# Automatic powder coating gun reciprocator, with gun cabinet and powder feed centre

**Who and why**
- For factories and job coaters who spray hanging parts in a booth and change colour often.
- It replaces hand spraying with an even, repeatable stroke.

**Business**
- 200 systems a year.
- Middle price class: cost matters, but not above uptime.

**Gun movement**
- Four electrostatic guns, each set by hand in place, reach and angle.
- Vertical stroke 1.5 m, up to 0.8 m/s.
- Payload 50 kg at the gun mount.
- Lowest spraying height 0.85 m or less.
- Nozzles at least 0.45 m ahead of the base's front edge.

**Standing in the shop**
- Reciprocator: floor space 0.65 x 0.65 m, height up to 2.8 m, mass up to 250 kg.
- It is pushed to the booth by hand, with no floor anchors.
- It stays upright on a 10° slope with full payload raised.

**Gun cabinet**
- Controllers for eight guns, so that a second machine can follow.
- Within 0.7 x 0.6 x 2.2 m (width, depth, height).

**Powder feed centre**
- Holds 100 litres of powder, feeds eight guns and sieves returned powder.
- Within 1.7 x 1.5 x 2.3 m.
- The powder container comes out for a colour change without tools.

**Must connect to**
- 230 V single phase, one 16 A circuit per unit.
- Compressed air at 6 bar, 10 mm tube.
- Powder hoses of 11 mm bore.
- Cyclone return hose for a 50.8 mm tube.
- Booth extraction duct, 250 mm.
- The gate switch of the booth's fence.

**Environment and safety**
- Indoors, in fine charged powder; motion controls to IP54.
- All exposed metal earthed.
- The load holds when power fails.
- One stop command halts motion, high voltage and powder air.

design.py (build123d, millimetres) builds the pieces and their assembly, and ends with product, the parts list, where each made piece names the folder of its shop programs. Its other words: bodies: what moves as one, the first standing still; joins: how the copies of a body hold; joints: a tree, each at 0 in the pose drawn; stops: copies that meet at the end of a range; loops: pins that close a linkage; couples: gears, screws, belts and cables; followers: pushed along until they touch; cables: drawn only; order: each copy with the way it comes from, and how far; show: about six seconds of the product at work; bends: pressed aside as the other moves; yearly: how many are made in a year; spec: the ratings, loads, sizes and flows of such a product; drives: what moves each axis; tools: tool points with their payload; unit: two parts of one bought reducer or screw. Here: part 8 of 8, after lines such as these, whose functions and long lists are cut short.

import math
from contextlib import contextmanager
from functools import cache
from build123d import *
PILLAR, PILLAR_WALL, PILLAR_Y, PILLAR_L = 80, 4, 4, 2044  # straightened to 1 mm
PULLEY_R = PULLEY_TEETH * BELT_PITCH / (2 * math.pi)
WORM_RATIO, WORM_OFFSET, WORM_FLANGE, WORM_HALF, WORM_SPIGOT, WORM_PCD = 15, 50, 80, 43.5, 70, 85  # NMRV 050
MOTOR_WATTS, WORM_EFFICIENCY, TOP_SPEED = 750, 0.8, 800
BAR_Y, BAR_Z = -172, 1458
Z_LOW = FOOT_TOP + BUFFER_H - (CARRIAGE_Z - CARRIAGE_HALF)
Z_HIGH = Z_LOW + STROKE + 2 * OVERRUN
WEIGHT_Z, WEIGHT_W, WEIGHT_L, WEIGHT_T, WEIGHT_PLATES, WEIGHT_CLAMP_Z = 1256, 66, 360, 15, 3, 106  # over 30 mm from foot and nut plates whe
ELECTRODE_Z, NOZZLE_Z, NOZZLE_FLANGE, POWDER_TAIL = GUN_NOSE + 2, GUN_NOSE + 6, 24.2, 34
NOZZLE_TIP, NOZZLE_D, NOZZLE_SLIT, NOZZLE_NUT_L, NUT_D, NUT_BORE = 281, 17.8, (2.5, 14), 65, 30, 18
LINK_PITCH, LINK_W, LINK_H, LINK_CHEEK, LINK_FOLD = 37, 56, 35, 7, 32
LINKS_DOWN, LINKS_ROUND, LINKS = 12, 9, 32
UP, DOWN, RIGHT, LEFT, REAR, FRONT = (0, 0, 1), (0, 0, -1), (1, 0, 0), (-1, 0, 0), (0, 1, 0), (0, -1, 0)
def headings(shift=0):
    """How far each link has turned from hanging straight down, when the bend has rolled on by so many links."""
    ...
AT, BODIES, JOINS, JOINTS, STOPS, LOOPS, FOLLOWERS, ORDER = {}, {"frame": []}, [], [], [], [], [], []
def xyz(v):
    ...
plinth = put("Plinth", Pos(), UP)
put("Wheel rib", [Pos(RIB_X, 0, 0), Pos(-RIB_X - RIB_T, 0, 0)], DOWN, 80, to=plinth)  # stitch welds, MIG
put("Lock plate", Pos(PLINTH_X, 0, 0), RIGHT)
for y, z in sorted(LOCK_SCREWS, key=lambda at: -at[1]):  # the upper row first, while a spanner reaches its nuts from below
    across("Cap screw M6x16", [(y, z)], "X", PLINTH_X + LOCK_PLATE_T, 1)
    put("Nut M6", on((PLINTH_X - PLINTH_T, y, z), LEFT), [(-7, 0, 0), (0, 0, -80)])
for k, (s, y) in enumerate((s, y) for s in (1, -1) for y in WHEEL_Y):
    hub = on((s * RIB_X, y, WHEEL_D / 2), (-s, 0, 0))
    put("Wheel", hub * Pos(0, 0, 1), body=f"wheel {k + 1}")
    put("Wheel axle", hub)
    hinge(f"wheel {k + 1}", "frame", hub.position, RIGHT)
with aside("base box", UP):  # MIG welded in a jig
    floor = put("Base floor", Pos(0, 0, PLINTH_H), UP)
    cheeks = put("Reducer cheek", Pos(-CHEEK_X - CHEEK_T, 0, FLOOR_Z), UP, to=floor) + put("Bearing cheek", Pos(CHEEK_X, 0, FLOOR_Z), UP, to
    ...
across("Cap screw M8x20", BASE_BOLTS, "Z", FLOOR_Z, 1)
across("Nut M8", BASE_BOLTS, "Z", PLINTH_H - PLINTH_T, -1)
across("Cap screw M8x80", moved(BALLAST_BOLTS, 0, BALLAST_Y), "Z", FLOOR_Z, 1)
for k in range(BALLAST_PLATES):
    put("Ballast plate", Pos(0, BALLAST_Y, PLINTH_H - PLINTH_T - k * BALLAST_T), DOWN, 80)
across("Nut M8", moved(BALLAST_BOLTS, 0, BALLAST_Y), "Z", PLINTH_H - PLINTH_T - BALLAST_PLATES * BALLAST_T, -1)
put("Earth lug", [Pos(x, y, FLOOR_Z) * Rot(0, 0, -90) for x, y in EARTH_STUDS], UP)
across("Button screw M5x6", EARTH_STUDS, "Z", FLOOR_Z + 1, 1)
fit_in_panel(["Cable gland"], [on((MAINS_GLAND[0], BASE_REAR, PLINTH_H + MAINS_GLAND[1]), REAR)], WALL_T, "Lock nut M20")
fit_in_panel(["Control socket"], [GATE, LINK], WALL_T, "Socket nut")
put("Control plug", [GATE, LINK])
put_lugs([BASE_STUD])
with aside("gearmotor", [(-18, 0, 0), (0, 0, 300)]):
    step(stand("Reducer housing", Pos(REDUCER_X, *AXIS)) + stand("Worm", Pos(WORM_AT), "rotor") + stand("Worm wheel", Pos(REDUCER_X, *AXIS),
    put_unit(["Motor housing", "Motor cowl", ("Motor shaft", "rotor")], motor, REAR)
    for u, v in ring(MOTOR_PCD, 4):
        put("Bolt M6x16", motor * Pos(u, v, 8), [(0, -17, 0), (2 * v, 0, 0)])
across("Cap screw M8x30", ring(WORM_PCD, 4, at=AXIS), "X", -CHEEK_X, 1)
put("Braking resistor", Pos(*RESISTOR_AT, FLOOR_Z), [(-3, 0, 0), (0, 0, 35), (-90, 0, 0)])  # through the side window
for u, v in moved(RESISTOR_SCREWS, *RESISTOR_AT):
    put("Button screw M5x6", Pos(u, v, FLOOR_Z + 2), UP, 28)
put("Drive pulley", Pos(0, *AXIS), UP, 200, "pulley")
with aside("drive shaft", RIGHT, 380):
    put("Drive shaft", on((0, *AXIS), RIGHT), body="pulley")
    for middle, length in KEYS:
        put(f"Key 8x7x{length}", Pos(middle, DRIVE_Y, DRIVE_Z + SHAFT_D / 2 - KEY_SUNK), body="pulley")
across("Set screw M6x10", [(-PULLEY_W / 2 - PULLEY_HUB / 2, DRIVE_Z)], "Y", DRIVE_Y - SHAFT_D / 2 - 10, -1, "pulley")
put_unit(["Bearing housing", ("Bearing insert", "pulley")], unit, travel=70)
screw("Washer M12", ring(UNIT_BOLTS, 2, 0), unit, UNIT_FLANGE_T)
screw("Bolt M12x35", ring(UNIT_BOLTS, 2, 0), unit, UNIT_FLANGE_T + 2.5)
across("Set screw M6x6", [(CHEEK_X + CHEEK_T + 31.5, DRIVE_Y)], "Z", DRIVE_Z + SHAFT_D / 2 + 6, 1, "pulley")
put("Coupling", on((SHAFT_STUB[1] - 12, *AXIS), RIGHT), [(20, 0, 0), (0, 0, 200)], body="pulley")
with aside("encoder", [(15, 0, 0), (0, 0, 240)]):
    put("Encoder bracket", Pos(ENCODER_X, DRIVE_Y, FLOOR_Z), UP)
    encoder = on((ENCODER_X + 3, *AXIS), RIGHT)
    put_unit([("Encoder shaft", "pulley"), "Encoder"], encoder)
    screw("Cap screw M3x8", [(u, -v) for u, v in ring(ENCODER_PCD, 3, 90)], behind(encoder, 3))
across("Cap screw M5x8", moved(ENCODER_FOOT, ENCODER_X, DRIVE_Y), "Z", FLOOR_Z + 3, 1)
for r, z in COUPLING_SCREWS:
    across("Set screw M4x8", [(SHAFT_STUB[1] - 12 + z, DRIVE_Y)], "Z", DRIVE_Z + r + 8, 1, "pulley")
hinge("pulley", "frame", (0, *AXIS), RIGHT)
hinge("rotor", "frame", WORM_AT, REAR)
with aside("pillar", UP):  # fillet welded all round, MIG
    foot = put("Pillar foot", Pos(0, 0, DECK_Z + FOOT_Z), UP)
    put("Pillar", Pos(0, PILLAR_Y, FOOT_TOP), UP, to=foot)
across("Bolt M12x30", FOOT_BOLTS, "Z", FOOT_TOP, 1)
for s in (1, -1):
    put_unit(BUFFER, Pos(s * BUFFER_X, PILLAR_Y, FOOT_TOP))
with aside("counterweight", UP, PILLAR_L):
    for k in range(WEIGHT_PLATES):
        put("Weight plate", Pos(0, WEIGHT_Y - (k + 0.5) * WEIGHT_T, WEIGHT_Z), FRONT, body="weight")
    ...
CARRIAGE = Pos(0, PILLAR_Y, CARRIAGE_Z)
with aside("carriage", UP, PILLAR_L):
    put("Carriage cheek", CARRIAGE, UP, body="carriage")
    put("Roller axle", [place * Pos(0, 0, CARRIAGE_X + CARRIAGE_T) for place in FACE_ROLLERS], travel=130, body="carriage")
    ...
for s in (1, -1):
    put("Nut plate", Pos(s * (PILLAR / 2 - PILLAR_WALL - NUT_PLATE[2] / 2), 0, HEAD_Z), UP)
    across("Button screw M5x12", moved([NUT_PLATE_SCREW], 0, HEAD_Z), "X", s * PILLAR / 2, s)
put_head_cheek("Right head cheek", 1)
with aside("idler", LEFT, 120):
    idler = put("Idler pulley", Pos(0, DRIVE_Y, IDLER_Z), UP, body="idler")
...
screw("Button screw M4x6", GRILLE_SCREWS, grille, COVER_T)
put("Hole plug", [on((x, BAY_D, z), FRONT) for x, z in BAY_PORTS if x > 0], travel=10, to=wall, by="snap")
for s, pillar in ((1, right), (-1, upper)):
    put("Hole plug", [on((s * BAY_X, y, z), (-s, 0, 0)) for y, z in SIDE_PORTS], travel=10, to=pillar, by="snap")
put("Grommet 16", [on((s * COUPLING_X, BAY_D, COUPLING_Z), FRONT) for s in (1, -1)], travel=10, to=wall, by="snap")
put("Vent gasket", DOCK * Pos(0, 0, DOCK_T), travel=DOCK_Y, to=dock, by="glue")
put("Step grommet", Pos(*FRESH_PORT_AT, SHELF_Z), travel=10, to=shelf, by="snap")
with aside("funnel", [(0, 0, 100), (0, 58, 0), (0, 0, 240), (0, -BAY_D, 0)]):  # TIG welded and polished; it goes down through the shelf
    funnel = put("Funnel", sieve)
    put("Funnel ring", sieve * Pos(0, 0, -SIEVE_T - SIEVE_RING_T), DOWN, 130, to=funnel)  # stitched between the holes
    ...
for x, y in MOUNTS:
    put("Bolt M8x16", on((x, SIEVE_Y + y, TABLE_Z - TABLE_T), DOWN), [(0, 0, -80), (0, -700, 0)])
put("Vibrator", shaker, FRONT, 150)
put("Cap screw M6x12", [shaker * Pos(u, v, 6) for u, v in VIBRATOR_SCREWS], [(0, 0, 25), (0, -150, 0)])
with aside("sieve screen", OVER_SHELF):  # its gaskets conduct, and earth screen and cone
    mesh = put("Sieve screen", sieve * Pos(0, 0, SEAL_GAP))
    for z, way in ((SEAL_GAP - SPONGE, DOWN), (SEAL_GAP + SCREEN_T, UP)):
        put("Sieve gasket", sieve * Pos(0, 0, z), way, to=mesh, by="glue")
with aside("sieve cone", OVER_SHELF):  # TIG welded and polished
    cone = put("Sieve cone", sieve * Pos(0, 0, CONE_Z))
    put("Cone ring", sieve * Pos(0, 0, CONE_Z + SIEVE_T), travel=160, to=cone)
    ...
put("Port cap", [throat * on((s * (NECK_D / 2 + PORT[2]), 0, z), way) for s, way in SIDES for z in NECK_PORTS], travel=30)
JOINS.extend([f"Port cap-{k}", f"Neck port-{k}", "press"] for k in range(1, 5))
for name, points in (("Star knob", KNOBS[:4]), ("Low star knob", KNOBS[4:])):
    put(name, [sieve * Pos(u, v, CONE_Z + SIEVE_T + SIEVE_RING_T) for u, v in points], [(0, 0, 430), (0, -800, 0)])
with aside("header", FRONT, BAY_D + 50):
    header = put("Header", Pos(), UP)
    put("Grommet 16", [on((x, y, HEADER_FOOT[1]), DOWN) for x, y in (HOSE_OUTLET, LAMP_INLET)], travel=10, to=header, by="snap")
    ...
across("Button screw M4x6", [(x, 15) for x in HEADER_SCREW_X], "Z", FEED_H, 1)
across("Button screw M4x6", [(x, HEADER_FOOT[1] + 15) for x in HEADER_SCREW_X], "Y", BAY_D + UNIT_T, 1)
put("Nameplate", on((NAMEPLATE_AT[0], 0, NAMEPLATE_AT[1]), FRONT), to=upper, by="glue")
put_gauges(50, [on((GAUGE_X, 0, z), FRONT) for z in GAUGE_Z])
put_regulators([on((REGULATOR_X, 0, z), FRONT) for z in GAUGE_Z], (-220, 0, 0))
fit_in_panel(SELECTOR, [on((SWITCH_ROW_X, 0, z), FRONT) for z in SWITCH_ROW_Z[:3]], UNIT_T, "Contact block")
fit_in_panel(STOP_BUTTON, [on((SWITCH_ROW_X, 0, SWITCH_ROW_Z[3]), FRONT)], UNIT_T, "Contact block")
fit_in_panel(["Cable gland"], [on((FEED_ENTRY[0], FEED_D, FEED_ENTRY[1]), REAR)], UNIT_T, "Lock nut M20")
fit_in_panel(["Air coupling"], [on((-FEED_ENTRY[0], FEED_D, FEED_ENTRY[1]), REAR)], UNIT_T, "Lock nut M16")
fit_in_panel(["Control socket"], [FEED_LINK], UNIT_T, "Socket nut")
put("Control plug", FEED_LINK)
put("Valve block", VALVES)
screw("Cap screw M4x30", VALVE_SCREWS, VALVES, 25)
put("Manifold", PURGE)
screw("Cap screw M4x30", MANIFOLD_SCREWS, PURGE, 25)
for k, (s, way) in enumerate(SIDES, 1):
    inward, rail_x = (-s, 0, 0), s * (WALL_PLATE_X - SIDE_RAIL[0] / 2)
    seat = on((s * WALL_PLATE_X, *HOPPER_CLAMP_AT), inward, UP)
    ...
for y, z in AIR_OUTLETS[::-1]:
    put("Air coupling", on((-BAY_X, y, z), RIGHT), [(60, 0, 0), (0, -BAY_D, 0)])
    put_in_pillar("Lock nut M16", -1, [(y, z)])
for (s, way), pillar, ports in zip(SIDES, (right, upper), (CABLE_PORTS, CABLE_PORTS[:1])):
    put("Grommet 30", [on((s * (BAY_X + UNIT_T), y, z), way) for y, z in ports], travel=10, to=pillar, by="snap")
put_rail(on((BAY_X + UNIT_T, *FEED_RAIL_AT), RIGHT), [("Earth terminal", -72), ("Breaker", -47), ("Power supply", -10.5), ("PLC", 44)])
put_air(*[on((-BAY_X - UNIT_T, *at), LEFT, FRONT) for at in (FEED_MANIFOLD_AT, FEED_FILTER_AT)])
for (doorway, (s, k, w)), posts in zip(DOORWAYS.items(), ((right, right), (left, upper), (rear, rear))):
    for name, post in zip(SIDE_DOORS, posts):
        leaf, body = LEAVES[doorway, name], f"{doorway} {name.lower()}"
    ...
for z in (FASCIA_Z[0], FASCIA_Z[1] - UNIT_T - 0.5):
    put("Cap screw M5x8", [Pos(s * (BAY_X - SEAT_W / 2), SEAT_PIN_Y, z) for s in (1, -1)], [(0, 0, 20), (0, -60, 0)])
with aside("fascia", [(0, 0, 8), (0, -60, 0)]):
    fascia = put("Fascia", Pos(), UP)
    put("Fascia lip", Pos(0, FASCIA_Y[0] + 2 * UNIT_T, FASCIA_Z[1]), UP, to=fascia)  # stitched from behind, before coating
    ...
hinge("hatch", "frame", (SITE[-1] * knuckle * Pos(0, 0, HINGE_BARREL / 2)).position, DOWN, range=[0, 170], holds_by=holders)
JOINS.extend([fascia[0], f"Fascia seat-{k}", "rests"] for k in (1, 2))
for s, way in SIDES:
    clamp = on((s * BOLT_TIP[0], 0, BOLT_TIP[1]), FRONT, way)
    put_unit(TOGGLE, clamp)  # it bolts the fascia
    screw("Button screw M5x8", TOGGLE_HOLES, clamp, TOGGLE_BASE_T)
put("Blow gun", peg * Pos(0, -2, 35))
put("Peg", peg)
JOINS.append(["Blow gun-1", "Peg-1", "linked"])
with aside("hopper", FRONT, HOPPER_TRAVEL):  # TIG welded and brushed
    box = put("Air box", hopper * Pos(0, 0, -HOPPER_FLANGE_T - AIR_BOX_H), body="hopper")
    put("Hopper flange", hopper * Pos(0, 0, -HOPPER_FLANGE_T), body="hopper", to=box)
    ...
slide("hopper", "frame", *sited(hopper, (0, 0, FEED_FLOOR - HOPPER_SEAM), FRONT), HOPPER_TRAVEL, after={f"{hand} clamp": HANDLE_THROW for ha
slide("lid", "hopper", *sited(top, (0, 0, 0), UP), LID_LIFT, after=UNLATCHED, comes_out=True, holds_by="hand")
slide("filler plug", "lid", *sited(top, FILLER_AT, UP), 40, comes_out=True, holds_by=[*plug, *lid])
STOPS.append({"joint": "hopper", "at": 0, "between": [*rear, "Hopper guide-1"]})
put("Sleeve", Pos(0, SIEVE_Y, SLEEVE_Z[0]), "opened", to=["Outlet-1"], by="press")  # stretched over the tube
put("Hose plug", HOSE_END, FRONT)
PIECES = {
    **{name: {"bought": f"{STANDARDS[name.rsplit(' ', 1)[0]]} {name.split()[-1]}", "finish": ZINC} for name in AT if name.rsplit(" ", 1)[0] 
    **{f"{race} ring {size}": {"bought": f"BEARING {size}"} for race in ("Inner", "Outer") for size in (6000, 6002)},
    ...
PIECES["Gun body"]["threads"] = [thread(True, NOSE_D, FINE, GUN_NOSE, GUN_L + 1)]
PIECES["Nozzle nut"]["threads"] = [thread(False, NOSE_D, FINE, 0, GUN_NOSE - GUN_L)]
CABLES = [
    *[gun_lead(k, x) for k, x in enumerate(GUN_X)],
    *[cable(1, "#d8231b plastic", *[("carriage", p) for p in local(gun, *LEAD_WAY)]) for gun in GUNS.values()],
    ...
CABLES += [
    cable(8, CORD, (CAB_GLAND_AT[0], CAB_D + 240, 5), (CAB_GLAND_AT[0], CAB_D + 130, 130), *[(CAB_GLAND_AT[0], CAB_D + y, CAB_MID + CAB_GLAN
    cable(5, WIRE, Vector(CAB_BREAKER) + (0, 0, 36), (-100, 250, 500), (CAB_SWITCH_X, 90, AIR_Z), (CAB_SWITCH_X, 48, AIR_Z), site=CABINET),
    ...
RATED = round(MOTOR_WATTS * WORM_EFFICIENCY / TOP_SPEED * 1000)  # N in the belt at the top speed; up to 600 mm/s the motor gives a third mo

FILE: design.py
def stroke(links):
    now, drawn = headings(links), headings()
    folds = {f"{hand} link {k + 1}": now[k] - now[k - 1] - drawn[k] + drawn[k - 1] for hand in HANDS.values() for k in range(1, LINKS - 1)}
    return {"Z": 2 * LINK_PITCH * links, **folds}


product = {
    "name": "Automatic powder gun reciprocator, with gun cabinet and powder feed centre",
    "yearly": 200,
    "pieces": PIECES,
    "bodies": BODIES,
    "joins": JOINS,
    "joints": [
        {"name": "Z", "type": "slide", "on": "frame", "moves": "carriage", "at": xyz(CARRIAGE.position), "axis": xyz(UP), "range": [Z_LOW, Z_HIGH]},  # buffer to buffer: the stroke and an overrun at each end
        {"name": "weight", "type": "slide", "on": "frame", "moves": "weight", "at": [0, PILLAR_Y, WEIGHT_Z], "axis": xyz(UP), "range": [-Z_HIGH, -Z_LOW]},
        *JOINTS,
    ],
    "stops": [{"joint": "Z", "at": Z_LOW, "between": ["Carriage cheek-1", "Buffer rubber-1"]}, {"joint": "Z", "at": Z_HIGH, "between": ["Carriage cheek-1", "Buffer rubber-3"]}, *STOPS],
    "loops": LOOPS,
    "followers": FOLLOWERS,
    "bends": [[f"{strip}-{k}", "Carrier-1"] for strip in ("Sealing strip", "Side strip") for k in (1, 2)],
    "couples": [
        {"follows": "pulley", "drive": "Z", "ratio": -math.degrees(1 / PULLEY_R), "between": ["Drive pulley-1", "Belt clamp-2"], "belt": "Belt-1"},
        {"follows": "rotor", "drive": "pulley", "ratio": WORM_RATIO, "between": ["Worm-1", "Worm wheel-1"], "unit": True},
        {"follows": "idler", "drive": "pulley", "ratio": 1, "between": ["Idler pulley-1", "Drive pulley-1"], "belt": "Belt-1"},
        {"follows": "weight", "drive": "Z", "ratio": -1, "between": ["Belt clamp-1", "Belt clamp-2"], "belt": "Belt-1"},
    ],
    "drives": [{"joint": "Z", "by": ["Motor housing-1", "Motor shaft-1"], "rated": RATED, "peak": 1.5 * RATED, "speed": TOP_SPEED, "brake": True}],
    "tools": [{"on": "Gun bar-1", "at": [0, BAR_Y, BAR_Z], "payload_kg": 50}],
    "cables": CABLES,
    "order": ORDER,
    "show": [{"move": stroke(k), "seconds": round(2 * LINK_PITCH / 450, 2), "steady": True} for k in (*range(1, 10), *range(8, -11, -1), *range(-9, 1))],
    "spec": {
        "grams": 660000,  # an estimate for the three units together
        "volts": 230,
        "watts": 2000,  # over three cords: the reciprocator takes 1100, the cabinet 400 and the feed centre 500
        "flows": [{"of": "air", "bar": 0.2, "in": xyz((gun * Pos(0, 0, 2 - POWDER_TAIL)).position), "out": xyz((gun * Pos(0, 3, NOZZLE_TIP - 2)).position), "bore": 2} for gun in GUNS.values()],
    },
}
